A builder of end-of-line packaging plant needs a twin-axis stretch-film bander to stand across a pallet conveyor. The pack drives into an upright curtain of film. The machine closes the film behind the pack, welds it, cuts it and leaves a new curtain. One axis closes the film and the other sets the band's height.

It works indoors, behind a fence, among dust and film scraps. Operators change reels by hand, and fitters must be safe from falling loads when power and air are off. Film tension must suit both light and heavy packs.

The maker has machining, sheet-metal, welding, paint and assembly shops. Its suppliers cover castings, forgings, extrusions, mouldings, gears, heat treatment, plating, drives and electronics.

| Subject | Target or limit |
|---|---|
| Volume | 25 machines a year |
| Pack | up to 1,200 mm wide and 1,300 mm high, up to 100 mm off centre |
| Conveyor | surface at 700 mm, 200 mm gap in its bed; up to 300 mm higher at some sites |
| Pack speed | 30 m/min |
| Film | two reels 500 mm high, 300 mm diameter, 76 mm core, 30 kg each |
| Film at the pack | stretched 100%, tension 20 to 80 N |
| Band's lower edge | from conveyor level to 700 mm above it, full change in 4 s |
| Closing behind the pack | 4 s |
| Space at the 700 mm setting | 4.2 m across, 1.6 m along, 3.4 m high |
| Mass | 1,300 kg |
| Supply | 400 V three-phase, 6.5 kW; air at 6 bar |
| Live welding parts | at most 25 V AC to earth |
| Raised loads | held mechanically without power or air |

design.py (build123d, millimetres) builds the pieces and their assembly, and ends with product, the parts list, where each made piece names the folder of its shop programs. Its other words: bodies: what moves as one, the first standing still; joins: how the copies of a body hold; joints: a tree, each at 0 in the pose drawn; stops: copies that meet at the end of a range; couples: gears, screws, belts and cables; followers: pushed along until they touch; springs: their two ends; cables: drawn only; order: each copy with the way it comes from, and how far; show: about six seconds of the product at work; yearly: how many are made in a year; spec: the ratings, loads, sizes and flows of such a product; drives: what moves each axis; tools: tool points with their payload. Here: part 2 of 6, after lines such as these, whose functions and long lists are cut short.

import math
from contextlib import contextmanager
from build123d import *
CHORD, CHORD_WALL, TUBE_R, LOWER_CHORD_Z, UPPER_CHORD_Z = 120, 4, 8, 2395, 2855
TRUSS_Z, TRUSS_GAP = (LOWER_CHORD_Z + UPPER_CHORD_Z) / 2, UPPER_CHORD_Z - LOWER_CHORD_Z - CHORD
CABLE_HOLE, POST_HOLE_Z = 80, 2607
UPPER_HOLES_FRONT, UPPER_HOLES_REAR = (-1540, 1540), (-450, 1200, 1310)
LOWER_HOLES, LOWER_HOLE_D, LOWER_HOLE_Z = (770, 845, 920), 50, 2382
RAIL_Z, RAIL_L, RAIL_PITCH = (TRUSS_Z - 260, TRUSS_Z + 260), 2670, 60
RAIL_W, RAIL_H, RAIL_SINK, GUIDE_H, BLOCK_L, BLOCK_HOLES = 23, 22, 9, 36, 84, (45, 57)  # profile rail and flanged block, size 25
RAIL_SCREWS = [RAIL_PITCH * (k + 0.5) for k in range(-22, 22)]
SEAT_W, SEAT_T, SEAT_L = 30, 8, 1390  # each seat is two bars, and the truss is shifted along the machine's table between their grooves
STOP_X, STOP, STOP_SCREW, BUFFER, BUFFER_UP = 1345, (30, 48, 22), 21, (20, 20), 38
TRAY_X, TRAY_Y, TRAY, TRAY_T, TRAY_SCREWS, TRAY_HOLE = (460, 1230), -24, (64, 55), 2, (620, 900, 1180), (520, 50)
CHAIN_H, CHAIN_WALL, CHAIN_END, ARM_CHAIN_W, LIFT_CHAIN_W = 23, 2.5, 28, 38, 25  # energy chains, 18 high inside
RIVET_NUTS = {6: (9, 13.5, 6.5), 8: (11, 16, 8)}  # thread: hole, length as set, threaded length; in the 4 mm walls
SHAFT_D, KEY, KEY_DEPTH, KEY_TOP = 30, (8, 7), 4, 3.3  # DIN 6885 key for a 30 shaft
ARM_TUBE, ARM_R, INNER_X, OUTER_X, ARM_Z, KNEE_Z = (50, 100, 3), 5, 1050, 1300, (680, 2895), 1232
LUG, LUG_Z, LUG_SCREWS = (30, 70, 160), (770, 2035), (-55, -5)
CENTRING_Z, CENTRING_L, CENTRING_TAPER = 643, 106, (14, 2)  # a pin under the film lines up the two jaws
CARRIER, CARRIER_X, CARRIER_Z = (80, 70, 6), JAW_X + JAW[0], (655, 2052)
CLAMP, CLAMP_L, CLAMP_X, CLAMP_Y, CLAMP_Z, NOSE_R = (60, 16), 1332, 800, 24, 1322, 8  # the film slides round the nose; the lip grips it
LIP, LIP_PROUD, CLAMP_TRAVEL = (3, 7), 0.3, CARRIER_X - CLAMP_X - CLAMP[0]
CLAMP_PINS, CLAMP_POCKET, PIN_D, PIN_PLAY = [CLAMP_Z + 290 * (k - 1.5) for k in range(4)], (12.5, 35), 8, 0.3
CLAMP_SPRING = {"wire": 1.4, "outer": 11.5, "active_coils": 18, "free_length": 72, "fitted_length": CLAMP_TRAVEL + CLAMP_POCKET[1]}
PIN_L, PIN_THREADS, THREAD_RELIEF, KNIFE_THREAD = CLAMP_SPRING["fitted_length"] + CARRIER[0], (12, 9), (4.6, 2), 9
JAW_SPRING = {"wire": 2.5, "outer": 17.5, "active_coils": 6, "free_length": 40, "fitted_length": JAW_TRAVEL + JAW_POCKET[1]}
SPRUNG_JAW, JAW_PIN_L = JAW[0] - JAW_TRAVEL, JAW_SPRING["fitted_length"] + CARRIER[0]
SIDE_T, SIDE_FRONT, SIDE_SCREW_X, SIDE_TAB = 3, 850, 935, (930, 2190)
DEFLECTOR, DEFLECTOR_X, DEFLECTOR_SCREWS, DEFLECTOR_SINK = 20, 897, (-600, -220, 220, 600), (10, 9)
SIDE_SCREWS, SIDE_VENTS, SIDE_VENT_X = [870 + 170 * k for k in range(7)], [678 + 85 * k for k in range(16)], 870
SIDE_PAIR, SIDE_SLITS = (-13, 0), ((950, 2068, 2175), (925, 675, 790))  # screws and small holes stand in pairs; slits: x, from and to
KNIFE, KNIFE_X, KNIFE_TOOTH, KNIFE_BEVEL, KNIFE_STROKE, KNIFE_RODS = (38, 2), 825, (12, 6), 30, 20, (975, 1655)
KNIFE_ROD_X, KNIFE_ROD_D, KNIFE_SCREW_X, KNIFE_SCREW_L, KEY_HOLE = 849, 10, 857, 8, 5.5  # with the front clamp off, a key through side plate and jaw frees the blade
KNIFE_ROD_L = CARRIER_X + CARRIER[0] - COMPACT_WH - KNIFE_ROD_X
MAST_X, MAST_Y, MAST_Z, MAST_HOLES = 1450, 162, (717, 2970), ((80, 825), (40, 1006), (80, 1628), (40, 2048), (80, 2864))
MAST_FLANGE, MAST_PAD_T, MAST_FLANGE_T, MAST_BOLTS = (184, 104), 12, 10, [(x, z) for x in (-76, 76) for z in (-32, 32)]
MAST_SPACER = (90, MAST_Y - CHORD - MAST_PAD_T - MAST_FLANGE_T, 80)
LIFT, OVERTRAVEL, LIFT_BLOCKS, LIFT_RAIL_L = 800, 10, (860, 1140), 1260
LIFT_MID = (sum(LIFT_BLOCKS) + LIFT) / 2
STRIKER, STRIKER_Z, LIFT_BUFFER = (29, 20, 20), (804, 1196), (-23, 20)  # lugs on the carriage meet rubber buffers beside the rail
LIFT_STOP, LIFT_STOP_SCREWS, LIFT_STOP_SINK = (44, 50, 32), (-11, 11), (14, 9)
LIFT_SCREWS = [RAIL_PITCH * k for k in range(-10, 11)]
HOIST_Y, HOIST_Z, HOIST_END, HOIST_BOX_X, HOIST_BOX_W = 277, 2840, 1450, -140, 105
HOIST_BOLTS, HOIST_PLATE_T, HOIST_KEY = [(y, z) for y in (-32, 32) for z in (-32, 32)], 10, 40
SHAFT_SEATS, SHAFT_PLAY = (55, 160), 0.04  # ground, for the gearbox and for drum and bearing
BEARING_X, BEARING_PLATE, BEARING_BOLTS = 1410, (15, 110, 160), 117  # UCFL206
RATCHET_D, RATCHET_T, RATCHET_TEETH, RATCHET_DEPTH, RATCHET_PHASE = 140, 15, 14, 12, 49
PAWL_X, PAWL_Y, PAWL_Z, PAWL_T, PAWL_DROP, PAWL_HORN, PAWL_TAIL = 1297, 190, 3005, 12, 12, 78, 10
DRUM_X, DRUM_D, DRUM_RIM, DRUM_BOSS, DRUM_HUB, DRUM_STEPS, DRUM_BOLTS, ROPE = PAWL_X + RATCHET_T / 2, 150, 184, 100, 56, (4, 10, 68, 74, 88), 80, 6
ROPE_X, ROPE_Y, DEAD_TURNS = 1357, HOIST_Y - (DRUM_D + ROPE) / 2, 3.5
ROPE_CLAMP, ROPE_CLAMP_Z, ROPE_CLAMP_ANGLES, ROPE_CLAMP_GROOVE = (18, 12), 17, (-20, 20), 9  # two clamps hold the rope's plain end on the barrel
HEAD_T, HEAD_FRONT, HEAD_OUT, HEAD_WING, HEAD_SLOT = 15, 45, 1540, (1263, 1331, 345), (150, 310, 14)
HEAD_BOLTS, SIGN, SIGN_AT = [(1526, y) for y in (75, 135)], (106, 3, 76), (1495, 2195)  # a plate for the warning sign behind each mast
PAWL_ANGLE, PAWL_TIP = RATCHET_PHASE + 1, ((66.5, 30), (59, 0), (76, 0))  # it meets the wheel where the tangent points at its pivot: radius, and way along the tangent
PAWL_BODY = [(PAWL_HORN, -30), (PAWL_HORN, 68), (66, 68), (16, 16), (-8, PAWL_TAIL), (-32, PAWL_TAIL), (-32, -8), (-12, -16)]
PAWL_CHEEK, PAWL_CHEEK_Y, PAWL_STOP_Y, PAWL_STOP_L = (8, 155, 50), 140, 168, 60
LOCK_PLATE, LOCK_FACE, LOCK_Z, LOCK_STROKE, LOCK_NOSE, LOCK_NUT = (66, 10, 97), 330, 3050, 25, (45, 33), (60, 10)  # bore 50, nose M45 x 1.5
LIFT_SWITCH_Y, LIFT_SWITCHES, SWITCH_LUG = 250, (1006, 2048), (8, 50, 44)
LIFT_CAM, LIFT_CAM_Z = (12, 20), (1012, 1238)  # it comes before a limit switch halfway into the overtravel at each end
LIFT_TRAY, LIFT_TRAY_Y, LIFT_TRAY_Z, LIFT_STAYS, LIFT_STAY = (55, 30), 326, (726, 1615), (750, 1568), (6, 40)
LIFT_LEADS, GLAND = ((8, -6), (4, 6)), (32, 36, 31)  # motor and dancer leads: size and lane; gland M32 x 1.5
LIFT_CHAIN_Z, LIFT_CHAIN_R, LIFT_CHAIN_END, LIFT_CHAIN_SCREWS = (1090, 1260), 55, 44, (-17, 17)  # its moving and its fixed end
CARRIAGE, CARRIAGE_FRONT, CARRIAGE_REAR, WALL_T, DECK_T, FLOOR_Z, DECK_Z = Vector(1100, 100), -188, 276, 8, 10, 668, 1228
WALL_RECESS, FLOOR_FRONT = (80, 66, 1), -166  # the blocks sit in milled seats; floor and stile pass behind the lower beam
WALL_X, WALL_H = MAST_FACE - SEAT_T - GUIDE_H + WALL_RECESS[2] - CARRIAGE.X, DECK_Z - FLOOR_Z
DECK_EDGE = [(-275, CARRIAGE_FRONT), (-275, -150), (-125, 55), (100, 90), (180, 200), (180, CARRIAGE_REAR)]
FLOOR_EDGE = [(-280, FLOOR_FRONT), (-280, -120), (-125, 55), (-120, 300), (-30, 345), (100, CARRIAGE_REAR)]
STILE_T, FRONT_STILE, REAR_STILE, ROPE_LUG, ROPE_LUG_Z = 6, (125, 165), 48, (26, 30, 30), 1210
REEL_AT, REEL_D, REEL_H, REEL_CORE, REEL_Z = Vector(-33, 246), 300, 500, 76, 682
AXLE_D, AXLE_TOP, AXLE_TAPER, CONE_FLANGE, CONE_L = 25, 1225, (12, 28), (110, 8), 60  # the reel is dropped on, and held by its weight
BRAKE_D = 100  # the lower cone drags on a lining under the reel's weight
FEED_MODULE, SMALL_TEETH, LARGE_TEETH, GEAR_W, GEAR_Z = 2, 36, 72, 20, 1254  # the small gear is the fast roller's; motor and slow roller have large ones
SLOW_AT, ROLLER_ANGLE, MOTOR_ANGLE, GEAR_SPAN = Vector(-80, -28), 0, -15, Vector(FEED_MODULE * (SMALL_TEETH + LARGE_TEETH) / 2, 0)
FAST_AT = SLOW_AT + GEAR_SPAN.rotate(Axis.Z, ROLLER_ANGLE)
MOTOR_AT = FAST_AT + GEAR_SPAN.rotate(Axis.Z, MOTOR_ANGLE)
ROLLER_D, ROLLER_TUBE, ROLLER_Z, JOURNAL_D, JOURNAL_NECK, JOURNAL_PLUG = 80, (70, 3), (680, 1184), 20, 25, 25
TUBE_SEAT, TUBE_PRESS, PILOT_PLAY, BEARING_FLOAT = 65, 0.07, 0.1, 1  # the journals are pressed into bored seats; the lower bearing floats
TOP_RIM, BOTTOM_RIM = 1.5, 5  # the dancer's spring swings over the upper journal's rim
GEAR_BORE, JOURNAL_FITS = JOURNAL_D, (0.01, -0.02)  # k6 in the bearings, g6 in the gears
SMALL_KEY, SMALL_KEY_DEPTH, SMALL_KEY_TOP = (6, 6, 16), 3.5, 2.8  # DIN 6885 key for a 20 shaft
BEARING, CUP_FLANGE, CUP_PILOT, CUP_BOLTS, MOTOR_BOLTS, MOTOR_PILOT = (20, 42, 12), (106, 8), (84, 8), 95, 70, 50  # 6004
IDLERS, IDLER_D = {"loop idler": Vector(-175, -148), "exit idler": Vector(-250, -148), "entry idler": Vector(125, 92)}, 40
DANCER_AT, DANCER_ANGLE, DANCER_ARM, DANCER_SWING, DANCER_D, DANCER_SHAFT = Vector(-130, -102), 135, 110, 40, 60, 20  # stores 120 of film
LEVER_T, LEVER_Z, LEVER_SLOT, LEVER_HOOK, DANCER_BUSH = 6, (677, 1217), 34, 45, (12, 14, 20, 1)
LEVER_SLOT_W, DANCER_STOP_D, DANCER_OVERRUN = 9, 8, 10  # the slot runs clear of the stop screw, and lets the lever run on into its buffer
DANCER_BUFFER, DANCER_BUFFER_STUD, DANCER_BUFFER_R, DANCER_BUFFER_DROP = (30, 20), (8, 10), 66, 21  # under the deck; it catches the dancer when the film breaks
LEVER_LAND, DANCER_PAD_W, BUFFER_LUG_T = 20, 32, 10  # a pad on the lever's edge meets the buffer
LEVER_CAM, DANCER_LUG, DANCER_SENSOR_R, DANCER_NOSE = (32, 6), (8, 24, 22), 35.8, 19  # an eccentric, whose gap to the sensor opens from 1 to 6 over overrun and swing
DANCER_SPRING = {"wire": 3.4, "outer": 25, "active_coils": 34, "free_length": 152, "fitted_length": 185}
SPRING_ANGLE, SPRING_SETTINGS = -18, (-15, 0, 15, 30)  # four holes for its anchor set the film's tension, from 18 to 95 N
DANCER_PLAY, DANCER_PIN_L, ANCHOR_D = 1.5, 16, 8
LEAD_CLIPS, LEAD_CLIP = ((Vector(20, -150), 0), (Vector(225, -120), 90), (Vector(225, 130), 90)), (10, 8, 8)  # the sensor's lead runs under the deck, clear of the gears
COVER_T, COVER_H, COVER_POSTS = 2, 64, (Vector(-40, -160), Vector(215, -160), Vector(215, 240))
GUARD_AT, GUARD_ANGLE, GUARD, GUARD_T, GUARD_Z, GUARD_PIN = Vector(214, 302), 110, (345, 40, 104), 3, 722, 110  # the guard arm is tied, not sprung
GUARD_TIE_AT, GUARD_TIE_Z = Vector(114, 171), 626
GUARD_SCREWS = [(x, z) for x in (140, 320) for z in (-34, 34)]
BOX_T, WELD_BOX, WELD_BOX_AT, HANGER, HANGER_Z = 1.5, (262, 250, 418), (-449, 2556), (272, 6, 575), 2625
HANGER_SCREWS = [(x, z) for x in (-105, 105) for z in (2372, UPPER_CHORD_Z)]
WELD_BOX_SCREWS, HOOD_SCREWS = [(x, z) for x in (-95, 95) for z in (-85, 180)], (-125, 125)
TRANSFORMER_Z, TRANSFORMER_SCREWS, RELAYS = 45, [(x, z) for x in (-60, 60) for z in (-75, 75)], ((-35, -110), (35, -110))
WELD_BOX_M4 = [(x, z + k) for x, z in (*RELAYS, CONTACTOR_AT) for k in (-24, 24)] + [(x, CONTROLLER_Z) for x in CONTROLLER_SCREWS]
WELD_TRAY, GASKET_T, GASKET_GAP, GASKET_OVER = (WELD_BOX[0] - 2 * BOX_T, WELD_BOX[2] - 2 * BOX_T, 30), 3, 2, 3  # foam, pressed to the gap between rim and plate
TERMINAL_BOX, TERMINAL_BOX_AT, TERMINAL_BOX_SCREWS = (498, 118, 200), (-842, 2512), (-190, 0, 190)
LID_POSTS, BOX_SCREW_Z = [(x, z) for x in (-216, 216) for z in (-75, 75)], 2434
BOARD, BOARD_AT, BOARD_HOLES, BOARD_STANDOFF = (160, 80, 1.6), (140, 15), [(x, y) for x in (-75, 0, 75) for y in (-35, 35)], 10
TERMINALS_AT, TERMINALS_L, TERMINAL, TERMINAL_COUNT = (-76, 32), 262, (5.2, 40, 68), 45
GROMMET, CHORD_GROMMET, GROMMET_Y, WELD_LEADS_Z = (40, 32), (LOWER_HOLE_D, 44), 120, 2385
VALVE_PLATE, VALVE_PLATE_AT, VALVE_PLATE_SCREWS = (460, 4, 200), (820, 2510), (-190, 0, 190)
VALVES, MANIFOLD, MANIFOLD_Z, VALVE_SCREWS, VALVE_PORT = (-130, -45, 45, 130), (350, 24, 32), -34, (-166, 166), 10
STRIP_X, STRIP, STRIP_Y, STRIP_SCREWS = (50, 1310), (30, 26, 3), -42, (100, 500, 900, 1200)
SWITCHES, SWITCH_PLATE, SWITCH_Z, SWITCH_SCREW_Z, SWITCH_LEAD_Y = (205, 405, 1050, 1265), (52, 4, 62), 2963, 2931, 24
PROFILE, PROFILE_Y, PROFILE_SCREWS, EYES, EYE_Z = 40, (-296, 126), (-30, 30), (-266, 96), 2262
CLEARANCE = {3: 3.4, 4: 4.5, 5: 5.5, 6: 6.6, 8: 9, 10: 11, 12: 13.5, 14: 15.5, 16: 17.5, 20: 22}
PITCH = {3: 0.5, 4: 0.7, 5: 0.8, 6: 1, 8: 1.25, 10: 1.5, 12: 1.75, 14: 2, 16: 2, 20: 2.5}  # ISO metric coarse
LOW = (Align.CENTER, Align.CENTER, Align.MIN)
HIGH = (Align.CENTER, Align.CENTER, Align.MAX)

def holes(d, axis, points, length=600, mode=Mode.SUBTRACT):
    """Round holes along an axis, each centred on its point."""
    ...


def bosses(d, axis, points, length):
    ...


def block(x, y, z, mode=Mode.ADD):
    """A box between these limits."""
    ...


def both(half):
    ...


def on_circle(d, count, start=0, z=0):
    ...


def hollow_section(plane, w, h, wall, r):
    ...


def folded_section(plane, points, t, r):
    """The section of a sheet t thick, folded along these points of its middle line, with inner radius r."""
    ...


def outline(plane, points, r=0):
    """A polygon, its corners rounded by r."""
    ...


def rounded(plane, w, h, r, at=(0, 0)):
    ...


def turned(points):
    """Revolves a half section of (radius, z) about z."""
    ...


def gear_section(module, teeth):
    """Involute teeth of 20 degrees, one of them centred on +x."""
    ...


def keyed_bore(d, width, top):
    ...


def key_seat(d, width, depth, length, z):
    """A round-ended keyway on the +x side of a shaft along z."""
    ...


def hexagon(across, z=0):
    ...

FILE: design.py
CENTRING_PROFILE = [(PIN_D / 2 - 0.5, 0), (PIN_D / 2, 0.5), (PIN_D / 2, CENTRING_L - CENTRING_TAPER[0]), (CENTRING_TAPER[1] / 2, CENTRING_L)]


def make_centring_pin():
    with BuildPart() as pin:
        turned([(0, 0), *CENTRING_PROFILE, (0, CENTRING_L)])
    return pin.part


def make_film_clamp():
    """Its nose is on x = 0, rounded toward +y; the lip lies next to the jaw."""
    with BuildPart() as clamp:
        block((0, CLAMP[0]), both(CLAMP[1] / 2), both(CLAMP_L / 2))
        fillet(clamp.edges().filter_by(Axis.Z).group_by(Axis.X)[0].sort_by(Axis.Y)[-1], NOSE_R)
        block((0, LIP[0] - LIP_PROUD), (-CLAMP[1] / 2, LIP[1] - CLAMP[1] / 2), both(CLAMP_L), Mode.SUBTRACT)
        holes(CLAMP_POCKET[0], "x", [(CLAMP[0], 0, z - CLAMP_Z) for z in CLAMP_PINS], 2 * CLAMP_POCKET[1])
        holes(6, "x", [(CLAMP[0] - CLAMP_POCKET[1], 0, z - CLAMP_Z) for z in CLAMP_PINS], 36)
    return clamp.part


def make_clamp_lip():
    with BuildPart() as lip:
        block((0, LIP[0]), both(LIP[1] / 2), both(CLAMP_L / 2))
    return lip.part


def make_film_deflector():
    """Lies on y = 0, and keeps the film off the side plate's screws while the arm closes."""
    with BuildPart() as deflector:
        block(both(DEFLECTOR / 2), (0, DEFLECTOR), both(CLAMP_L / 2))
        fillet(deflector.edges().filter_by(Axis.Z).group_by(Axis.Y)[-1], NOSE_R)
        holes(CLEARANCE[5], "y", [(0, 0, z) for z in DEFLECTOR_SCREWS])
        holes(DEFLECTOR_SINK[0], "y", [(0, DEFLECTOR, z) for z in DEFLECTOR_SCREWS], 2 * DEFLECTOR_SINK[1])
    return deflector.part


def threaded_end(shoulder, way, length, d=PIN_D):
    """Half section of an M6 end with its relief, from the shoulder to the axis."""
    neck, relief = THREAD_RELIEF[0] / 2, THREAD_RELIEF[1]
    return [(r, shoulder + way * z) for r, z in ((d / 2, 0), (neck, 0), (neck, relief), (3, relief), (3, length - 0.6), (2.4, length), (0, length))]


def guide_pin(length):
    with BuildPart() as pin:
        turned(threaded_end(0, -1, PIN_THREADS[0])[::-1] + threaded_end(length, 1, PIN_THREADS[1]))
    return pin.part


def make_clamp_pin():
    return guide_pin(PIN_L)


def make_jaw_pin():
    return guide_pin(JAW_PIN_L)


def coil(spring):
    with BuildPart() as tube:
        Cylinder(spring["outer"] / 2, spring["fitted_length"], align=LOW)
        Cylinder(spring["outer"] / 2 - spring["wire"], spring["fitted_length"], align=LOW, mode=Mode.SUBTRACT)
    return tube.part


def make_clamp_spring():
    return coil(CLAMP_SPRING)


def make_jaw_spring():
    return coil(JAW_SPRING)


LUG_X = INNER_X - ARM_TUBE[0] / 2 - LUG[0] / 2


def side_plate(tab):
    low, back, ear = CARRIER_Z[0], CARRIER_X + CARRIER[0] - SIDE_FRONT, LUG_X + 11 - SIDE_FRONT
    with BuildPart() as plate:
        with BuildSketch(Plane.XZ):
            Rectangle(back, CARRIER_Z[1] - low, align=(Align.MIN, Align.MIN))
            with Locations(*[(0, z + sum(LUG_SCREWS) / 2 - low) for z in LUG_Z]):
                Rectangle(ear, 84, align=(Align.MIN, Align.CENTER))
            with Locations(*[(back, z - low) for z in SIDE_SCREWS]):
                Polygon((0, -11), (16, -2), (16, 2), (0, 11), align=None)
            if tab:
                with Locations((SIDE_TAB[0] - SIDE_FRONT, LUG_Z[1] - low)):
                    Rectangle(LUG_X - 5 - SIDE_TAB[0], SIDE_TAB[1] - LUG_Z[1], align=(Align.MIN, Align.MIN))
                for x, start, end in SIDE_SLITS:
                    with Locations((x - SIDE_FRONT, (start + end) / 2 - low)):
                        SlotOverall(end - start, 8, rotation=90, mode=Mode.SUBTRACT)
        extrude(amount=SIDE_T / 2, both=True)
        holes(CLEARANCE[5], "y", [(SIDE_SCREW_X + x - SIDE_FRONT, 0, z - low) for x in SIDE_PAIR for z in SIDE_SCREWS] + [(SIDE_VENT_X - SIDE_FRONT, 0, z - low) for z in SIDE_VENTS])
        holes(CLEARANCE[4], "y", [(SIDE_SCREW_X + x - SIDE_FRONT, 0, (a + b) / 2 - low) for x in SIDE_PAIR for a, b in zip(SIDE_SCREWS, SIDE_SCREWS[1:])])
        if not tab:
            holes(KEY_HOLE, "y", [(KNIFE_SCREW_X - SIDE_FRONT, 0, z - low) for z in KNIFE_RODS])
        holes(CLEARANCE[5], "y", [(DEFLECTOR_X - SIDE_FRONT, 0, CLAMP_Z + z - low) for z in DEFLECTOR_SCREWS])
        holes(CLEARANCE[8], "y", [(LUG_X - SIDE_FRONT, 0, at + z - low) for at in LUG_Z for z in LUG_SCREWS])
    return plate.part


def make_right_side_plate():
    return side_plate(False)


def make_left_side_plate():
    return side_plate(True)


KNIFE_EDGE = [(k * KNIFE_TOOTH[0] / 2 - CLAMP_L / 2, 0 if k % 2 else KNIFE_TOOTH[1]) for k in range(2 * CLAMP_L // KNIFE_TOOTH[0] + 1)]
KNIFE_OUTLINE = [*KNIFE_EDGE, (CLAMP_L / 2, KNIFE[0]), (-CLAMP_L / 2, KNIFE[0])]


def knife_blank():
    """The serrated strip before its teeth are ground: along x, the points on y = 0."""
    with BuildPart() as blank:
        extrude(outline(Plane.XY, KNIFE_OUTLINE), amount=KNIFE[1])
        holes(CLEARANCE[4], "z", [(z - CLAMP_Z, KNIFE_SCREW_X - KNIFE_X, 0) for z in KNIFE_RODS])
    return blank.part


def make_knife():
    """Both flanks of every tooth are bevelled, right down into the gullets."""
    flank = math.atan2(KNIFE_TOOTH[1], KNIFE_TOOTH[0] / 2)
    lean = Vector(0, 1 / math.tan(math.radians(KNIFE_BEVEL)) / math.cos(flank), 1) * KNIFE[1]
    with BuildPart() as knife:
        extrude(outline(Plane.XY, KNIFE_OUTLINE), amount=lean.length, dir=lean.normalized())
        block(both(CLAMP_L), (KNIFE[0], 2 * KNIFE[0]), both(2 * KNIFE[1]), Mode.SUBTRACT)
        holes(CLEARANCE[4], "z", [(z - CLAMP_Z, KNIFE_SCREW_X - KNIFE_X, 0) for z in KNIFE_RODS])
    return knife.part


def make_knife_rod():
    """The blade bears on the slit's floor; a set screw across the slit draws it back."""
    r = KNIFE_ROD_D / 2
    with BuildPart() as rod:
        turned([(0, 0), (r - 0.5, 0), (r, 0.5), *threaded_end(KNIFE_ROD_L, 1, KNIFE_THREAD, KNIFE_ROD_D)])
        block(both(KNIFE_ROD_D), both(KNIFE[1] / 2 + 0.1), (0, KNIFE_X + KNIFE[0] - KNIFE_ROD_X), Mode.SUBTRACT)
        holes(4, "y", [(0, 0, KNIFE_SCREW_X - KNIFE_ROD_X)])
    return rod.part


# ---- Masts and hoist

STAY_SCREWS, STAY_TRAY_SCREWS = both(35), both(15)
LIFT_STOP_AT = LIFT_MID - STRIKER_Z[0] + STRIKER[2] / 2 + OVERTRAVEL + BUFFER[1] + LIFT_STOP[0] / 2
LIFT_STOP_HOLES, LIFT_SEAT_L = [at + x for at in both(LIFT_STOP_AT) for x in LIFT_STOP_SCREWS], 2 * LIFT_STOP_AT + LIFT_STOP[0]


def make_mast():
    low = MAST_Z[0]
    with BuildPart() as mast:
        extrude(hollow_section(Plane.XY, CHORD, CHORD, CHORD_WALL, TUBE_R), amount=MAST_Z[1] - low)
        for d, z in MAST_HOLES:
            holes(d, "x", [(CHORD / 2, 0, z - low)], 20)
        holes(RIVET_NUTS[6][0], "x", [(CHORD / 2, y, z - low) for y in STAY_SCREWS for z in LIFT_STAYS], 20)
        holes(CLEARANCE[8], "x", [(-CHORD / 2, 0, LIFT_MID + z - low) for z in LIFT_STOP_HOLES], 20)
    return mast.part


def make_mast_flange():
    with BuildPart() as flange:
        extrude(rounded(Plane.XZ, *MAST_FLANGE, 5), amount=MAST_FLANGE_T / 2, both=True)
        holes(CLEARANCE[10], "y", [(x, 0, z) for x, z in MAST_BOLTS])
    return flange.part


def make_mast_spacer():
    with BuildPart() as spacer:
        Box(*MAST_SPACER)
    return spacer.part


def make_mast_head():
    wing_in, wing_out, wing_rear = HEAD_WING
    rear = MAST_Y + CHORD / 2
    corners = [(HEAD_OUT, HEAD_FRONT), (HEAD_OUT, rear), (wing_out, rear), (wing_out, wing_rear), (wing_in, wing_rear), (wing_in, HEAD_FRONT + 45), (wing_out, HEAD_FRONT)]
    with BuildPart() as head:
        extrude(outline(Plane.XY, [(x - MAST_X, y - MAST_Y) for x, y in corners], 6), amount=HEAD_T / 2, both=True)
        extrude(rounded(Plane.XY, HEAD_SLOT[2], HEAD_SLOT[1] - HEAD_SLOT[0], 4, (PAWL_X - MAST_X, sum(HEAD_SLOT[:2]) / 2 - MAST_Y)), amount=HEAD_T, both=True, mode=Mode.SUBTRACT)
        holes(10, "z", [(x - MAST_X, y - MAST_Y, 0) for x, y in HEAD_BOLTS])
    return head.part


def make_sign_plate():
    w, t, h = SIGN
    with BuildPart() as sign:
        extrude(outline(Plane.XZ, [(-w / 2, 0), (w / 2, 0), (w / 2, 12), (10, h), (-10, h), (-w / 2, 12)], 4), amount=t / 2, both=True)
    return sign.part


def make_lift_seat():
    with BuildPart() as seat:
        Box(LIFT_SEAT_L, SEAT_W, SEAT_T, align=LOW)
        holes(6, "z", [(x, 0, 0) for x in LIFT_SCREWS])
        holes(8, "z", [(x, 0, 0) for x in LIFT_STOP_HOLES])
    return seat.part


def make_lift_stop():
    """Takes a buffer at either end, beside the rail."""
    length, w, h = LIFT_STOP
    with BuildPart() as stop:
        block(both(length / 2), (SEAT_W / 2 - w, SEAT_W / 2), (0, h))
        holes(CLEARANCE[8], "z", [(x, 0, 0) for x in LIFT_STOP_SCREWS])
        holes(LIFT_STOP_SINK[0], "z", [(x, 0, h) for x in LIFT_STOP_SCREWS], 2 * LIFT_STOP_SINK[1])
        holes(6, "x", [(x, *LIFT_BUFFER) for x in both(length / 2)], 28)
    return stop.part


def make_bearing_plate():
    t, w, h = BEARING_PLATE
    with BuildPart() as plate:
        Box(t, w, h)
        chamfer(plate.edges().filter_by(Axis.X).group_by(Axis.Y)[-1], 25)
        holes(SHAFT_D + 6, "x", [(0, 0, 0)])
        block(both(t), (0, w), both(SHAFT_D / 2 + 3), Mode.SUBTRACT)
        holes(14, "x", [(0, 0, z) for z in both(BEARING_BOLTS / 2)])
    return plate.part


HOIST_MIDDLE = HOIST_BOX_X + HOIST_BOX_W / 2
SHAFT_START = {side: side * HOIST_MIDDLE + 0.5 for side in (1, -1)}  # the two shafts meet in the gearbox's hollow shaft
SHAFT_KEYS = {side: (6 + HOIST_KEY / 2, DRUM_X + DRUM_STEPS[-1] / 2 - start) for side, start in SHAFT_START.items()}


def hoist_shaft(side):
    length, (inner, outer) = HOIST_END - SHAFT_START[side], SHAFT_SEATS
    bar, seat = SHAFT_D / 2, (SHAFT_D - SHAFT_PLAY) / 2
    with BuildPart() as shaft:
        turned([(0, 0), (seat, 0), (seat, inner), (bar, inner), (bar, length - outer), (seat, length - outer), (seat, length), (0, length)])
        for z in SHAFT_KEYS[side]:
            key_seat(SHAFT_D, KEY[0], KEY_DEPTH, HOIST_KEY, z)
    return shaft.part


def make_right_hoist_shaft():
    return hoist_shaft(1)


def make_left_hoist_shaft():
    return hoist_shaft(-1)


DRUM_PROFILE = [(d / 2, z) for d, *ends in zip((DRUM_BOSS, DRUM_RIM, DRUM_D, DRUM_RIM, DRUM_HUB), (0, *DRUM_STEPS), DRUM_STEPS) for z in ends]
DRUM_SCREW_Z = sum(DRUM_STEPS[-2:]) / 2


def make_drum():
    with BuildPart() as drum:
        turned([(0, 0), *DRUM_PROFILE, (0, DRUM_STEPS[-1])])
        keyed_bore(SHAFT_D, KEY[0], KEY_TOP)
        holes(8, "z", on_circle(DRUM_BOLTS, 4, 45), 48)
        holes(6, "x", [(-DRUM_HUB / 2, 0, DRUM_SCREW_Z)], DRUM_HUB)  # set screw
        for angle in ROPE_CLAMP_ANGLES:
            radial = Vector(1, 0).rotate(Axis.Z, angle)
            with Locations(Plane(radial * DRUM_D / 2 + Vector(0, 0, ROPE_CLAMP_Z), z_dir=radial)):
                Cylinder(3, 40, mode=Mode.SUBTRACT)
    return drum.part


def make_ratchet_wheel():
    step = 360 / RATCHET_TEETH
    teeth = [Vector(r, 0).rotate(Axis.Z, RATCHET_PHASE + k * step - lead) for k in range(RATCHET_TEETH) for r, lead in ((RATCHET_D / 2, 1.5), (RATCHET_D / 2, 0), (RATCHET_D / 2 - RATCHET_DEPTH, 0))]
    with BuildPart() as wheel:
        extrude(outline(Plane.YZ, [(p.X, p.Y) for p in teeth]), amount=RATCHET_T / 2, both=True)
        holes(SHAFT_D + 0.4, "x", [(0, 0, 0)])
        holes(CLEARANCE[8], "x", [(0, p.X, p.Y) for p in on_circle(DRUM_BOLTS, 4, 45)])
    return wheel.part


def make_pawl():
    """Drawn lifted. Dropped, it is a strut from the tooth's face to its pivot, and its stop bears next to nothing."""
    wheel = Vector(HOIST_Y - PAWL_Y, HOIST_Z - PAWL_Z)
    tip = [(wheel + Vector(p).rotate(Axis.Z, PAWL_ANGLE)).rotate(Axis.Z, PAWL_DROP) for p in PAWL_TIP]
    with BuildPart() as pawl:
        extrude(outline(Plane.YZ, [(p.X, p.Y) for p in tip] + PAWL_BODY, 1), amount=PAWL_T / 2, both=True)
        holes(12, "x", [(0, 0, 0)])
    return pawl.part


HEAD_TOP = MAST_Z[1] + HEAD_T


def make_pawl_cheek():
    t, length, h = PAWL_CHEEK
    with BuildPart() as cheek:
        block(both(t / 2), (PAWL_CHEEK_Y - PAWL_Y, PAWL_CHEEK_Y + length - PAWL_Y), (HEAD_TOP - PAWL_Z, HEAD_TOP + h - PAWL_Z))
        holes(12.4, "x", [(0, 0, 0)])
    return cheek.part


def make_pawl_bridge():
    with BuildPart() as bridge:
        Box(HEAD_SLOT[2] + 2 * PAWL_CHEEK[0], 40, PAWL_CHEEK[0], align=LOW)
        holes(8, "z", [(0, 0, 0)])
    return bridge.part


def make_lock_plate():
    w, t, h = LOCK_PLATE
    with BuildPart() as plate:
        block(both(w / 2), (0, t), (HEAD_TOP - LOCK_Z, HEAD_TOP + h - LOCK_Z))
        chamfer(plate.edges().filter_by(Axis.Y).group_by(Axis.Z)[-1], 16)
        holes(LOCK_NOSE[0] + 0.5, "y", [(0, 0, 0)])
    return plate.part


def make_switch_lug():
    t, w, h = SWITCH_LUG
    rear = MAST_Y + CHORD / 2 - LIFT_SWITCH_Y
    with BuildPart() as lug:
        block(both(t / 2), (rear, rear + w), both(h / 2))
        fillet(lug.edges().filter_by(Axis.X).group_by(Axis.Y)[-1], 10)
        holes(18, "x", [(0, 0, 0)])  # M18 x 1
    return lug.part


def make_lift_tray():
    (w, h), mid, low = LIFT_TRAY, TRAY_T / 2, LIFT_TRAY_Z[0]
    with BuildPart() as tray:
        extrude(folded_section(Plane.XY, [(-h, mid - w / 2), (-mid, mid - w / 2), (-mid, w / 2 - mid), (-h, w / 2 - mid)], TRAY_T, 2), amount=LIFT_TRAY_Z[1] - low)
        holes(CLEARANCE[6], "x", [(0, y, z - low) for y in STAY_TRAY_SCREWS for z in LIFT_STAYS], 10)
        holes(CLEARANCE[4], "x", [(0, y, LIFT_CHAIN_Z[1] - low) for y in LIFT_CHAIN_SCREWS], 10)
    return tray.part


def make_tray_stay():
    reach = LIFT_TRAY_Y - MAST_Y
    with BuildPart() as stay:
        block(both(LIFT_STAY[0] / 2), (STAY_SCREWS[0] - 12, reach + LIFT_TRAY[0] / 2), both(LIFT_STAY[1] / 2))
        fillet(stay.edges().filter_by(Axis.X), 4)
        holes(CLEARANCE[6], "x", [(0, y, 0) for y in STAY_SCREWS])
        holes(6, "x", [(0, reach + y, 0) for y in STAY_TRAY_SCREWS])
    return stay.part


# ---- Film carriages

WALL_CORNERS = [(WALL_X, CARRIAGE_REAR), (WALL_X, CARRIAGE_FRONT)]
CUP_SCREWS = [p for at in (FAST_AT, SLOW_AT) for p in (at + q for q in on_circle(CUP_BOLTS, 3, ROLLER_ANGLE + 90))]
MOTOR_SCREWS = [MOTOR_AT + p for p in on_circle(MOTOR_BOLTS, 4, 45 + MOTOR_ANGLE)]
on_lever = lambda r, angle: DANCER_AT + Vector(r, 0).rotate(Axis.Z, DANCER_ANGLE + angle)
DANCER_STOP_AT, DANCER_HOOK_AT, SENSOR_ANGLE = on_lever(LEVER_SLOT, 90 + DANCER_SWING / 2), on_lever(LEVER_HOOK, -90), 180 + DANCER_SWING / 2
SPRING_WAY = Vector(1, 0).rotate(Axis.Z, SPRING_ANGLE)
DANCER_ANCHOR_AT = DANCER_HOOK_AT + SPRING_WAY * (DANCER_SPRING["fitted_length"] + ANCHOR_D)
CLIP_SCREWS = [at + Vector(0, LEAD_CLIP[1]).rotate(Axis.Z, angle) for at, angle in LEAD_CLIPS]


def roller_seats(stock):
    """The holes that floor and deck have in line; the cups' seats are bored H7 in the welded frame."""
    holes(CUP_PILOT[0] - stock, "z", [FAST_AT, SLOW_AT])
    holes(5, "z", CUP_SCREWS)
    holes(CLEARANCE[8], "z", IDLERS.values())
    holes(DANCER_BUSH[1], "z", [DANCER_AT])


def make_carriage_floor(stock=0):
    with BuildPart() as floor:
        extrude(outline(Plane.XY, [*FLOOR_EDGE, WALL_CORNERS[0], (WALL_X, FLOOR_FRONT)], 3), amount=DECK_T / 2, both=True)
        roller_seats(stock)
        holes(CLEARANCE[12], "z", [REEL_AT])
        holes(8, "z", [GUARD_TIE_AT])
        holes(110, "z", [(160, -80), (30, 120)])  # to save weight
    return floor.part


def make_carriage_deck(stock=0):
    with BuildPart() as deck:
        extrude(outline(Plane.XY, DECK_EDGE + WALL_CORNERS, 3), amount=DECK_T / 2, both=True)
        roller_seats(stock)
        holes(MOTOR_PILOT - stock, "z", [MOTOR_AT])
        holes(CLEARANCE[6], "z", MOTOR_SCREWS)
        holes(6, "z", COVER_POSTS)
        holes(8, "z", [DANCER_STOP_AT, *(DANCER_ANCHOR_AT + SPRING_WAY * k for k in SPRING_SETTINGS)])
        holes(4, "z", CLIP_SCREWS)
    return deck.part

WALL_SCREWS = [(MAST_Y + y, at + z) for at in LIFT_BLOCKS for y in both(BLOCK_HOLES[1] / 2) for z in both(BLOCK_HOLES[0] / 2)]
WALL_LEAD = (LIFT_TRAY_Y, 1160)


WALL_SEATS = [(MAST_Y - CARRIAGE.Y, z - FLOOR_Z) for z in LIFT_BLOCKS]
WALL_HOLES = [(y, z) for y in (-120, 220) for z in (30, 300)]  # they hold it on the mill's table


def wall_blank():
    with BuildPart() as wall:
        corners = [(FLOOR_FRONT, 0), (CARRIAGE_REAR, 0), (CARRIAGE_REAR, WALL_H), (CARRIAGE_FRONT, WALL_H), (CARRIAGE_FRONT, 30), (FLOOR_FRONT, 30)]
        extrude(outline(Plane.YZ, corners), amount=WALL_T / 2, both=True)
        with BuildSketch(Plane.YZ):
            with Locations((-82, 465)):
                Rectangle(190, 160)
                Circle(94, mode=Mode.INTERSECT)
            with Locations((-60, 157)):
                RectangleRounded(138, 116, 4)
        extrude(amount=WALL_T, both=True, mode=Mode.SUBTRACT)
        holes(CLEARANCE[8], "x", [(0, y - CARRIAGE.Y, z - FLOOR_Z) for y, z in WALL_SCREWS])
        holes(GLAND[0], "x", [(0, WALL_LEAD[0] - CARRIAGE.Y, WALL_LEAD[1] - FLOOR_Z)])
        holes(CLEARANCE[8], "x", [(0, y, z) for y, z in WALL_HOLES])
    return wall.part


def carriage_wall(side):
    """The seats of the guide blocks are milled, after welding, in the face toward the mast."""
    w, h, deep = WALL_RECESS
    with BuildPart() as wall:
        add(wall_blank())
        for at in WALL_SEATS:
            extrude(rounded(Plane.YZ.offset(side * WALL_T / 2), w, h, 7, at), amount=-side * deep, mode=Mode.SUBTRACT)
    return wall.part


def make_carriage_wall():
    return carriage_wall(1)


def make_left_carriage_wall():
    return carriage_wall(-1)


def make_lift_striker():
    with BuildPart() as striker:
        Box(*STRIKER)
    return striker.part


def make_lift_cam():
    with BuildPart() as cam:
        Box(*LIFT_CAM, LIFT_CAM_Z[1] - LIFT_CAM_Z[0], align=LOW)
    return cam.part


LIFT_CHAIN_X = [MAST_X + CHORD / 2 - TRAY_T - CHAIN_H / 2 - k * LIFT_CHAIN_R for k in (2, 0)]  # the middle of its moving and its fixed leg
CHAIN_LUG_L = LIFT_CHAIN_X[0] - CHAIN_H / 2 - CARRIAGE.X - WALL_X


def make_chain_lug():
    with BuildPart() as lug:
        block((0, CHAIN_LUG_L), both(25), both(15))
        holes(4, "x", [(CHAIN_LUG_L, y, 0) for y in LIFT_CHAIN_SCREWS], 24)
    return lug.part


def make_front_stile():
    narrow, wide = FRONT_STILE
    with BuildPart() as stile:
        extrude(outline(Plane.XZ, [(0, 0), (0, WALL_H), (-wide, WALL_H), (-narrow, WALL_H - 80), (-narrow, 205), (-wide, 20), (-wide, 0)]), amount=STILE_T / 2, both=True)
    return stile.part


def make_rear_stile():
    with BuildPart() as stile:
        block((-REAR_STILE, 0), both(STILE_T / 2), (0, WALL_H))
        holes(28, "y", [(-REAR_STILE / 2, 0, WALL_H / 2 - 6)])
        holes(CLEARANCE[6], "y", [(-REAR_STILE / 2, 0, WALL_H / 2 - 6 + z) for z in both(30)])
    return stile.part


def make_rope_lug():
    with BuildPart() as lug:
        block((0, ROPE_LUG[0]), both(ROPE_LUG[1] / 2), both(ROPE_LUG[2] / 2))
        holes(CLEARANCE[10], "z", [(ROPE_X - CARRIAGE.X - WALL_X, 0, 0)])
    return lug.part


def make_roller_tube():
    d, wall = ROLLER_TUBE
    with BuildPart() as tube:
        Cylinder(d / 2, ROLLER_Z[1] - ROLLER_Z[0], align=LOW)
        holes(d - 2 * wall, "z", [(0, 0, 0)], 1200)
        holes(TUBE_SEAT, "z", [(0, 0, z - ROLLER_Z[0]) for z in ROLLER_Z], 2 * JOURNAL_PLUG + 2)
    return tube.part


def make_roller_cover():
    with BuildPart() as cover:
        Cylinder(ROLLER_D / 2, REEL_H, align=LOW)
        holes(ROLLER_TUBE[0] + 0.1, "z", [(0, 0, 0)], 1200)
    return cover.part


def journal(rim_h, neck, end):
    """Half section of a roller's end: plug, rim, neck and bearing seat; the tube ends on z = 0."""
    plug, rim = (TUBE_SEAT + TUBE_PRESS) / 2, ROLLER_TUBE[0] / 2
    seat, slim = ((JOURNAL_D + fit) / 2 for fit in JOURNAL_FITS)
    step = [(seat, neck + BEARING[2]), (slim, neck + BEARING[2] + 0.5)] if end > neck + BEARING[2] else []
    tip = slim if step else seat
    return [(0, -JOURNAL_PLUG), (plug - 1, -JOURNAL_PLUG), (plug, 1 - JOURNAL_PLUG), (plug, 0), (rim, 0), (rim, rim_h), (JOURNAL_NECK / 2, rim_h), (JOURNAL_NECK / 2, neck),
            (seat, neck), *step, (tip, end - 0.8), (tip - 0.8, end), (0, end)]


TOP_BEARING_Z = DECK_Z + DECK_T - CUP_PILOT[1]
BOTTOM_BEARING_Z = FLOOR_Z - DECK_T + CUP_PILOT[1] + BEARING_FLOAT
TOP_JOURNAL = journal(TOP_RIM, TOP_BEARING_Z - ROLLER_Z[1], GEAR_Z + GEAR_W - 0.5 - ROLLER_Z[1])
BOTTOM_JOURNAL = journal(BOTTOM_RIM, ROLLER_Z[0] - BOTTOM_BEARING_Z, ROLLER_Z[0] - BOTTOM_BEARING_Z + BEARING[2])
JOURNAL_KEY_Z = GEAR_Z + GEAR_W / 2 - 1 - ROLLER_Z[1]


def make_top_journal():
    with BuildPart() as end:
        turned(TOP_JOURNAL)
        key_seat(JOURNAL_D, SMALL_KEY[0], SMALL_KEY_DEPTH, SMALL_KEY[2], JOURNAL_KEY_Z)
        holes(6, "z", [(0, 0, TOP_JOURNAL[-1][1])], 40)
    return end.part


def make_bottom_journal():
    with BuildPart() as end:
        turned(BOTTOM_JOURNAL)
        holes(4.5, "z", [(20, 0, 0)])  # vent
    return end.part


CUP_R = (CUP_PILOT[0] - PILOT_PLAY) / 2
CUP_OUTSIDE = [(CUP_R - 0.6, -CUP_PILOT[1]), (CUP_R, 0.6 - CUP_PILOT[1]), (CUP_R, 0), (CUP_FLANGE[0] / 2, 0), (CUP_FLANGE[0] / 2, CUP_FLANGE[1])]
LOOSE_SEAT, TIGHT_SEAT, CUP_FLOOR = BEARING[1] + 0.01, BEARING[1] - 0.02, BEARING[2] - CUP_PILOT[1]  # H7 below; N7 above, which locates the roller


def cup_inside(seat):
    return [(seat / 2 + 0.5, -CUP_PILOT[1]), (seat / 2, 0.5 - CUP_PILOT[1]), (seat / 2, CUP_FLOOR), (18, CUP_FLOOR), (18, CUP_FLANGE[1])]


def cup(seat):
    with BuildPart() as housing:
        turned(CUP_OUTSIDE + cup_inside(seat)[::-1])
        holes(CLEARANCE[5], "z", on_circle(CUP_BOLTS, 3))
    return housing.part


def make_bearing_cup():
    return cup(LOOSE_SEAT)


def make_top_cup():
    return cup(TIGHT_SEAT)


def ring(outer, inner, length):
    with BuildPart() as part:
        Cylinder(outer / 2, length, align=LOW)
        holes(inner, "z", [(0, 0, 0)], 4 * length)
    return part.part


def make_pinion_washer():
    return ring(40, CLEARANCE[10], 4)


def make_gear_washer():
    return ring(28, CLEARANCE[6], 3)


def make_gear_spacer():
    return ring(JOURNAL_NECK, JOURNAL_D + 0.2, GEAR_Z - TOP_BEARING_Z - BEARING[2])


def feed_gear(teeth):
    with BuildPart() as gear:
        extrude(gear_section(FEED_MODULE, teeth), amount=GEAR_W)
        keyed_bore(GEAR_BORE, SMALL_KEY[0], SMALL_KEY_TOP)
    return gear.part


def make_small_gear():
    return feed_gear(SMALL_TEETH)


def make_large_gear():
    return feed_gear(LARGE_TEETH)


DANCER_SHAFT_Z = (FLOOR_Z + DANCER_BUSH[3], DECK_Z - DANCER_BUSH[3] - DANCER_PLAY)


def make_dancer_shaft():
    length = DANCER_SHAFT_Z[1] - DANCER_SHAFT_Z[0]
    with BuildPart() as shaft:
        Cylinder(DANCER_SHAFT / 2, length, align=LOW)
        holes(10, "z", [(0, 0, 0), (0, 0, length)], 48)
    return shaft.part


def make_dancer_lever():
    """The roller is at +x, the spring's horn at -y, the sensor's eccentric at -x; a screw in the slot ends the swing toward the film."""
    tip, horn, sector = DANCER_ARM + 13, -LEVER_HOOK - 11, LEVER_SLOT + 12
    land = [(32, -LEVER_LAND), (DANCER_BUFFER_R + DANCER_PAD_W / 2 + 2, -LEVER_LAND)]
    half = DANCER_SWING / 2 - math.degrees((LEVER_SLOT_W - DANCER_STOP_D) / 2 / LEVER_SLOT)
    with BuildPart() as lever:
        extrude(outline(Plane.XY, [(tip, -12), (tip, 12), (44, 18), (24, sector), (-36, sector), (-12, 0), (-12, horn), (12, horn), *land], 8), amount=LEVER_T / 2, both=True)
        bosses(2 * LEVER_CAM[0], "z", [(0, -LEVER_CAM[1], 0)], LEVER_T)
        holes(DANCER_SHAFT + 0.3, "z", [(0, 0, 0)])
        holes(CLEARANCE[8], "z", [(DANCER_ARM, 0, 0)])
        holes(8, "z", [(0, -LEVER_HOOK, 0)])
        with BuildSketch():
            SlotArc(Edge.make_circle(LEVER_SLOT, start_angle=90 - half, end_angle=90 + half + DANCER_OVERRUN), LEVER_SLOT_W)
        extrude(amount=LEVER_T, both=True, mode=Mode.SUBTRACT)
    return lever.part


def make_dancer_link():
    with BuildPart() as link:
        extrude(outline(Plane.XY, [(DANCER_ARM + 13, -12), (DANCER_ARM + 13, 12), (-20, 20), (-20, -20)], 8), amount=LEVER_T / 2, both=True)
        holes(DANCER_SHAFT + 0.3, "z", [(0, 0, 0)])
        holes(CLEARANCE[8], "z", [(DANCER_ARM, 0, 0)])
    return link.part


def make_dancer_lug():
    with BuildPart() as lug:
        Box(*DANCER_LUG)
        holes(12, "x", [(0, 0, 0)])  # M12 x 1
    return lug.part


def make_dancer_pad():
    with BuildPart() as pad:
        Box(LEVER_T, DANCER_PAD_W, DANCER_PAD_W)
    return pad.part


def make_buffer_lug():
    """The buffer's axis is x; the upper edge is welded to the deck."""
    with BuildPart() as lug:
        block(both(BUFFER_LUG_T / 2), both(DANCER_PAD_W / 2), (-DANCER_PAD_W / 2, DANCER_BUFFER_DROP))
        holes(DANCER_BUFFER_STUD[0], "x", [(0, 0, 0)])
    return lug.part


def make_dancer_spring():
    return coil(DANCER_SPRING)


AXLE_L = AXLE_TOP - FLOOR_Z


def make_reel_axle():
    tip, taper = AXLE_TAPER
    with BuildPart() as axle:
        turned([(0, 0), (AXLE_D / 2, 0), (AXLE_D / 2, AXLE_L - taper), (tip / 2, AXLE_L), (0, AXLE_L)])
        holes(12, "z", [(0, 0, 0)], 64)
        holes(CLEARANCE[6], "x", [(0, 0, AXLE_L / 2)])  # for a tommy bar
    return axle.part


CONE_SEAT, CONE_BORE = REEL_CORE / 2 - 0.25, AXLE_D / 2 + 0.15  # a slip fit in the 76 core
CONE_OUTSIDE = [(CONE_FLANGE[0] / 2, 0), (CONE_FLANGE[0] / 2, CONE_FLANGE[1]), (CONE_SEAT, CONE_FLANGE[1]), (CONE_SEAT, 30), (CONE_SEAT - 8, CONE_L)]
CONE_INSIDE = [(CONE_BORE + 3, 0), (CONE_BORE, 3), (CONE_BORE, CONE_L - 3), (CONE_BORE + 3, CONE_L)]


def make_reel_cone():
    with BuildPart() as cone:
        turned(CONE_OUTSIDE + CONE_INSIDE[::-1])
    return cone.part


def make_brake_washer():
    return ring(BRAKE_D, AXLE_D + 0.6, REEL_Z - CONE_FLANGE[1] - FLOOR_Z)


SKIRT_H = COVER_H - COVER_T


def make_cover_lid():
    with BuildPart() as lid:
        extrude(outline(Plane.XY, DECK_EDGE + WALL_CORNERS, 3), amount=COVER_T / 2, both=True)
        holes(CLEARANCE[6], "z", COVER_POSTS)
    return lid.part


def make_inner_skirt():
    (x0, y0), *middle, (x1, y1) = DECK_EDGE
    line = [(x0 + 2, y0 + COVER_T), *((x + 2, y - 2) for x, y in middle), (x1 + 2, y1 - COVER_T)]
    with BuildPart() as skirt:
        extrude(folded_section(Plane.XY, line, COVER_T, 6), amount=SKIRT_H / 2, both=True)
    return skirt.part


def make_outer_skirt():
    mid = COVER_T / 2
    line = [(DECK_EDGE[0][0] + 1, CARRIAGE_FRONT + mid), (WALL_X - mid, CARRIAGE_FRONT + mid), (WALL_X - mid, CARRIAGE_REAR - mid), (DECK_EDGE[-1][0] + 1, CARRIAGE_REAR - mid)]
    with BuildPart() as skirt:
        extrude(folded_section(Plane.XY, line, COVER_T, 2), amount=SKIRT_H / 2, both=True)
    return skirt.part


def make_cover_post():
    return ring(12, 8, SKIRT_H)


GUARD_LUG_H = GUARD[2] - 2 * GUARD_T


def make_guard_lug():
    with BuildPart() as lug:
        block(both(10), (CARRIAGE_REAR - GUARD_AT.Y, 8), both(GUARD_LUG_H / 2))
        holes(CLEARANCE[8], "z", [(0, 0, 0)])
    return lug.part


def make_guard_arm():
    """Runs along +x from its pivot."""
    (length, w, h), mid = GUARD, GUARD_T / 2
    with BuildPart() as arm:
        section = [(w / 2 - 4, (GUARD_T - h) / 2), (mid - w / 2 - 4, (GUARD_T - h) / 2), (mid - w / 2 - 4, (h - GUARD_T) / 2), (w / 2 - 4, (h - GUARD_T) / 2)]
        extrude(folded_section(Plane.YZ.offset(-12), section, GUARD_T, 3), amount=length)
        holes(CLEARANCE[8], "z", [(0, 0, 0), (GUARD_PIN, 0, 0)])
        holes(CLEARANCE[5], "y", [(x, 0, z) for x, z in GUARD_SCREWS])
    return arm.part


GUARD_PIN_AT = GUARD_AT + Vector(GUARD_PIN, 0).rotate(Axis.Z, GUARD_ANGLE)
TIE_T = 6


def make_guard_tie():
    span = (GUARD_PIN_AT - GUARD_TIE_AT).length
    with BuildPart() as tie:
        with BuildSketch():
            with Locations((span / 2, 0)):
                SlotCenterToCenter(span, 24)
        extrude(amount=TIE_T / 2, both=True)
        holes(CLEARANCE[8], "z", [(0, 0, 0), (span, 0, 0)])
    return tie.part


def make_long_tie_post():
    return ring(16, 10, GUARD_Z - GUARD[2] / 2 - GUARD_TIE_Z - TIE_T / 2)


def make_short_tie_post():
    return ring(16, 10, FLOOR_Z - DECK_T - GUARD_TIE_Z - TIE_T / 2)


# ---- Boxes and sensor mounts

def tray(w, h, deep):
    """An open box on the xz plane, its walls toward +y. They meet corner to corner; seams and bend reliefs are welded shut."""
    mid, bend = BOX_T / 2, 2
    inset, seam = BOX_T + bend + 0.5, BOX_T + 0.1
    ends = [(deep, mid - h / 2), (mid, mid - h / 2), (mid, h / 2 - mid), (deep, h / 2 - mid)]
    sides = [(mid - w / 2, deep), (mid - w / 2, mid), (w / 2 - mid, mid), (w / 2 - mid, deep)]
    extrude(folded_section(Plane.YZ, ends, BOX_T, bend), amount=w / 2 - inset, both=True)
    extrude(folded_section(Plane.XY, sides, BOX_T, bend), amount=h / 2 - inset, both=True)
    for k in (1, -1):
        block(both(w / 2 - seam), (inset, deep), (k * h / 2, k * (h / 2 - BOX_T)))
        block((k * w / 2, k * (w / 2 - BOX_T)), (inset, deep), both(h / 2 - seam))


def gasket(w, h, inside):
    """A foam frame under the rim of a box of this size."""
    with BuildPart() as frame:
        extrude(rounded(Plane.XZ, w + 2 * GASKET_OVER, h + 2 * GASKET_OVER, 3), amount=-GASKET_T)
        extrude(rounded(Plane.XZ, w - 2 * inside, h - 2 * inside, 1), amount=-GASKET_T, mode=Mode.SUBTRACT)
    return frame.part


def make_hood_gasket():
    return gasket(WELD_BOX[0], WELD_BOX[2], BOX_T)


def make_lid_gasket():
    return gasket(TERMINAL_BOX[0], TERMINAL_BOX[2], 6)


def make_box_hanger():
    w, t, h = HANGER
    up = WELD_BOX_AT[1] - HANGER_Z
    with BuildPart() as hanger:
        extrude(rounded(Plane.XZ, w, h, 5), amount=t / 2, both=True)
        holes(CABLE_HOLE, "y", [(UPPER_HOLES_REAR[0] - WELD_BOX_AT[0], 0, UPPER_CHORD_Z - HANGER_Z)])
        holes(LOWER_HOLE_D, "y", [(0, 0, WELD_LEADS_Z - HANGER_Z)])
        holes(CLEARANCE[8], "y", [(x, 0, z - HANGER_Z) for x, z in HANGER_SCREWS])
        holes(6, "y", [(x, 0, up + z) for x, z in WELD_BOX_SCREWS] + [(x, 0, up + TRANSFORMER_Z + z) for x, z in TRANSFORMER_SCREWS])
        holes(4, "y", [(x, 0, up + z) for x, z in WELD_BOX_M4])
    return hanger.part


def make_weld_box():
    with BuildPart() as box:
        tray(*WELD_TRAY)
        holes(CLEARANCE[6], "y", [(x, 0, z) for x, z in WELD_BOX_SCREWS] + [(x, 0, TRANSFORMER_Z + z) for x, z in TRANSFORMER_SCREWS], 10)
        holes(CLEARANCE[4], "y", [(x, 0, z) for x, z in WELD_BOX_M4], 10)
        holes(18, "y", [(x, 0, z - WELD_BOX_AT[1]) for x, z in HANGER_SCREWS if z < TRUSS_Z], 10)
        holes(3.3, "x", [(0, 18, z) for z in HOOD_SCREWS])  # for tapping screws
        holes(GROMMET[0], "y", [(0, 0, WELD_LEADS_Z - WELD_BOX_AT[1])], 10)
    return box.part


def make_weld_box_hood():
    """One half; the two are welded down the middle, as the brake can't fold so deep a U"""
    w, d, h = WELD_BOX
    side, back = (w - BOX_T) / 2, d - BOX_T / 2
    with BuildPart() as hood:
        extrude(folded_section(Plane.XY, [(0, back), (side, back), (side, GASKET_GAP)], BOX_T, 2), amount=h / 2, both=True)
        holes(4.6, "x", [(0, 18, z) for z in HOOD_SCREWS])
    return hood.part


def make_hood_end():
    """Roof and floor of the hood, welded in all round."""
    with BuildPart() as end:
        block(both(WELD_TRAY[0] / 2), (GASKET_GAP, WELD_BOX[1] - BOX_T), both(BOX_T / 2))
        fillet(end.edges().filter_by(Axis.Z).group_by(Axis.Y)[-1], 2)
    return end.part


def make_terminal_box():
    w, d, h = TERMINAL_BOX
    with BuildPart() as box:
        tray(w, h, d)
        holes(CLEARANCE[6], "y", [(x, 0, BOX_SCREW_Z - TERMINAL_BOX_AT[1]) for x in TERMINAL_BOX_SCREWS], 10)
        holes(4.2, "y", [(BOARD_AT[0] + x, 0, BOARD_AT[1] + z) for x, z in BOARD_HOLES], 10)  # clinch standoffs
        holes(CLEARANCE[4], "y", [(TERMINALS_AT[0] + x, 0, TERMINALS_AT[1]) for x in both(TERMINALS_L / 2 - 8)], 10)
        holes(GROMMET[0], "z", [(-x - TERMINAL_BOX_AT[0], GROMMET_Y - CHORD / 2, -h / 2) for x in LOWER_HOLES], 10)
    return box.part


def make_terminal_lid():
    with BuildPart() as lid:
        extrude(rounded(Plane.XZ, TERMINAL_BOX[0] + 2 * GASKET_OVER, TERMINAL_BOX[2] + 2 * GASKET_OVER, 3), amount=BOX_T / 2, both=True)
        holes(CLEARANCE[5], "y", [(x, 0, z) for x, z in LID_POSTS])
    return lid.part


LID_POST_L = TERMINAL_BOX[1] + GASKET_GAP - BOX_T


def make_lid_post():
    with BuildPart() as post:
        extrude(hexagon(10), amount=LID_POST_L)
        holes(5, "z", [(0, 0, LID_POST_L)], 32)
    return post.part


def make_sensor_board():
    with BuildPart() as board:
        extrude(rounded(Plane.XY, *BOARD[:2], 2), amount=BOARD[2])
        holes(3.2, "z", [(x, y, 0) for x, y in BOARD_HOLES])
    return board.part


def make_valve_plate():
    w, t, h = VALVE_PLATE
    with BuildPart() as plate:
        extrude(folded_section(Plane.XY, [((t - w) / 2, 30), ((t - w) / 2, t / 2), ((w - t) / 2, t / 2), ((w - t) / 2, 30)], t, 4), amount=h / 2, both=True)
        holes(CLEARANCE[6], "y", [(x, 0, BOX_SCREW_Z - VALVE_PLATE_AT[1]) for x in VALVE_PLATE_SCREWS], 10)
        holes(4, "y", [(x, 0, MANIFOLD_Z) for x in VALVE_SCREWS], 10)
    return plate.part


STRIP_Z = UPPER_CHORD_Z + CHORD / 2
SWITCH_SCREWS = both(16)


def make_switch_strip():
    w, h, t = STRIP
    with BuildPart() as strip:
        extrude(outline(Plane.YZ, [(0, 0), (w, 0), (w, t), (t, t), (t, h), (0, h)]), amount=STRIP_X[1] - STRIP_X[0])
        holes(CLEARANCE[6], "z", [(x - STRIP_X[0], 18, 0) for x in STRIP_SCREWS])
        holes(CLEARANCE[5], "y", [(x + k - STRIP_X[0], 0, SWITCH_SCREW_Z - STRIP_Z) for x in SWITCHES for k in SWITCH_SCREWS])
    return strip.part


def make_switch_plate():
    w, t, h = SWITCH_PLATE
    with BuildPart() as plate:
        extrude(rounded(Plane.XZ, w, h, 4, (0, 20 - h / 2)), amount=t / 2, both=True)
        holes(18, "y", [(0, 0, 0)])  # M18 x 1
        holes(CLEARANCE[5], "y", [(x, 0, SWITCH_SCREW_Z - SWITCH_Z) for x in SWITCH_SCREWS])
    return plate.part


PROFILE_SIDE = [(20, -20), (20, -4), (16, -4), (16, -9), (12, -9), (7.5, -4.5), (7.5, 4.5), (12, 9), (16, 9), (16, 4), (20, 4)]  # 40 x 40, slot 8
PROFILE_SECTION = [p for x, y in ((1, 0), (0, 1), (-1, 0), (0, -1)) for p in ((x * u - y * v, y * u + x * v) for u, v in PROFILE_SIDE)]


def make_sensor_bar():
    with BuildPart() as bar:
        extrude(outline(Plane.XY, PROFILE_SECTION), amount=PROFILE_Y[1] - PROFILE_Y[0])
        holes(CLEARANCE[6], "y", [(0, 0, y - PROFILE_Y[0]) for y in PROFILE_SCREWS])
    return bar.part


PROFILE_Z = LOWER_CHORD_Z - CHORD / 2 - PROFILE / 2
EYE_SCREWS, EYE_PLATE_T = ((-16, 16), (16, -16)), 3


def make_eye_plate():
    with BuildPart() as plate:
        extrude(rounded(Plane.YZ, 54, 100, 5, (0, 23)), amount=EYE_PLATE_T / 2, both=True)
        holes(CLEARANCE[6], "x", [(0, 0, PROFILE_Z - EYE_Z)])
        holes(CLEARANCE[4], "x", [(0, y, z) for y, z in EYE_SCREWS])
    return plate.part


# ---- Bought units

def tapped(d, start, end, pitch=None, male=False):
    return {"male": male, "d": d, "pitch": pitch or PITCH[d], "from": list(start), "to": list(end)}


def rail_section(play):
    w, waist, h = RAIL_W / 2 + play, 8.3 + play, RAIL_H
    half = [(w, -play), (w, 0.45 * h), (waist, 0.58 * h), (waist, 0.68 * h), (w, 0.8 * h), (w, 0.95 * h + play), (w - 0.05 * h, h + play)]
    return outline(Plane.YZ, half + [(-y, z) for y, z in half[::-1]])


def guide_rail(length, row):
    with BuildPart() as rail:
        extrude(rail_section(0), amount=length / 2, both=True)
        holes(7, "z", [(x, 0, 0) for x in row])
        holes(11, "z", [(x, 0, RAIL_H) for x in row], 2 * RAIL_SINK)
    return rail.part


def make_arm_rail():
    return guide_rail(RAIL_L, RAIL_SCREWS)


def make_lift_rail():
    return guide_rail(LIFT_RAIL_L, LIFT_SCREWS)


BLOCK_THREADS = [(x, y) for x in both(BLOCK_HOLES[0] / 2) for y in both(BLOCK_HOLES[1] / 2)]


def guide_block():
    with BuildPart() as carriage:
        block(both(29), both(23.5), (5.5, GUIDE_H))
        block(both(29), both(35), (GUIDE_H - 14, GUIDE_H))
        block(both(BLOCK_L / 2), both(22.8), (5.5, GUIDE_H - 1.5))  # end caps with wipers
        extrude(rail_section(0.15), amount=BLOCK_L, both=True, mode=Mode.SUBTRACT)
        holes(8, "z", [(x, y, GUIDE_H - 7) for x, y in BLOCK_THREADS], 14)
    return carriage.part


def make_arm_block():
    return guide_block()


def make_lift_block():
    return guide_block()


def rubber_buffer(size, stud):
    with BuildPart() as buffer:
        Cylinder(size[0] / 2, size[1], align=LOW)
        fillet(buffer.edges().group_by(Axis.Z)[-1], 2)
        Cylinder(stud[0] / 2, stud[1], align=HIGH)
    return buffer.part


def make_rubber_buffer():
    return rubber_buffer(BUFFER, (6, 8))


def make_dancer_buffer():
    return rubber_buffer(DANCER_BUFFER, DANCER_BUFFER_STUD)


CLOSING_AXIS, CLOSING_DEPTH = (-81, -8), 146  # the motor's axis from the output's, and the gearbox's width
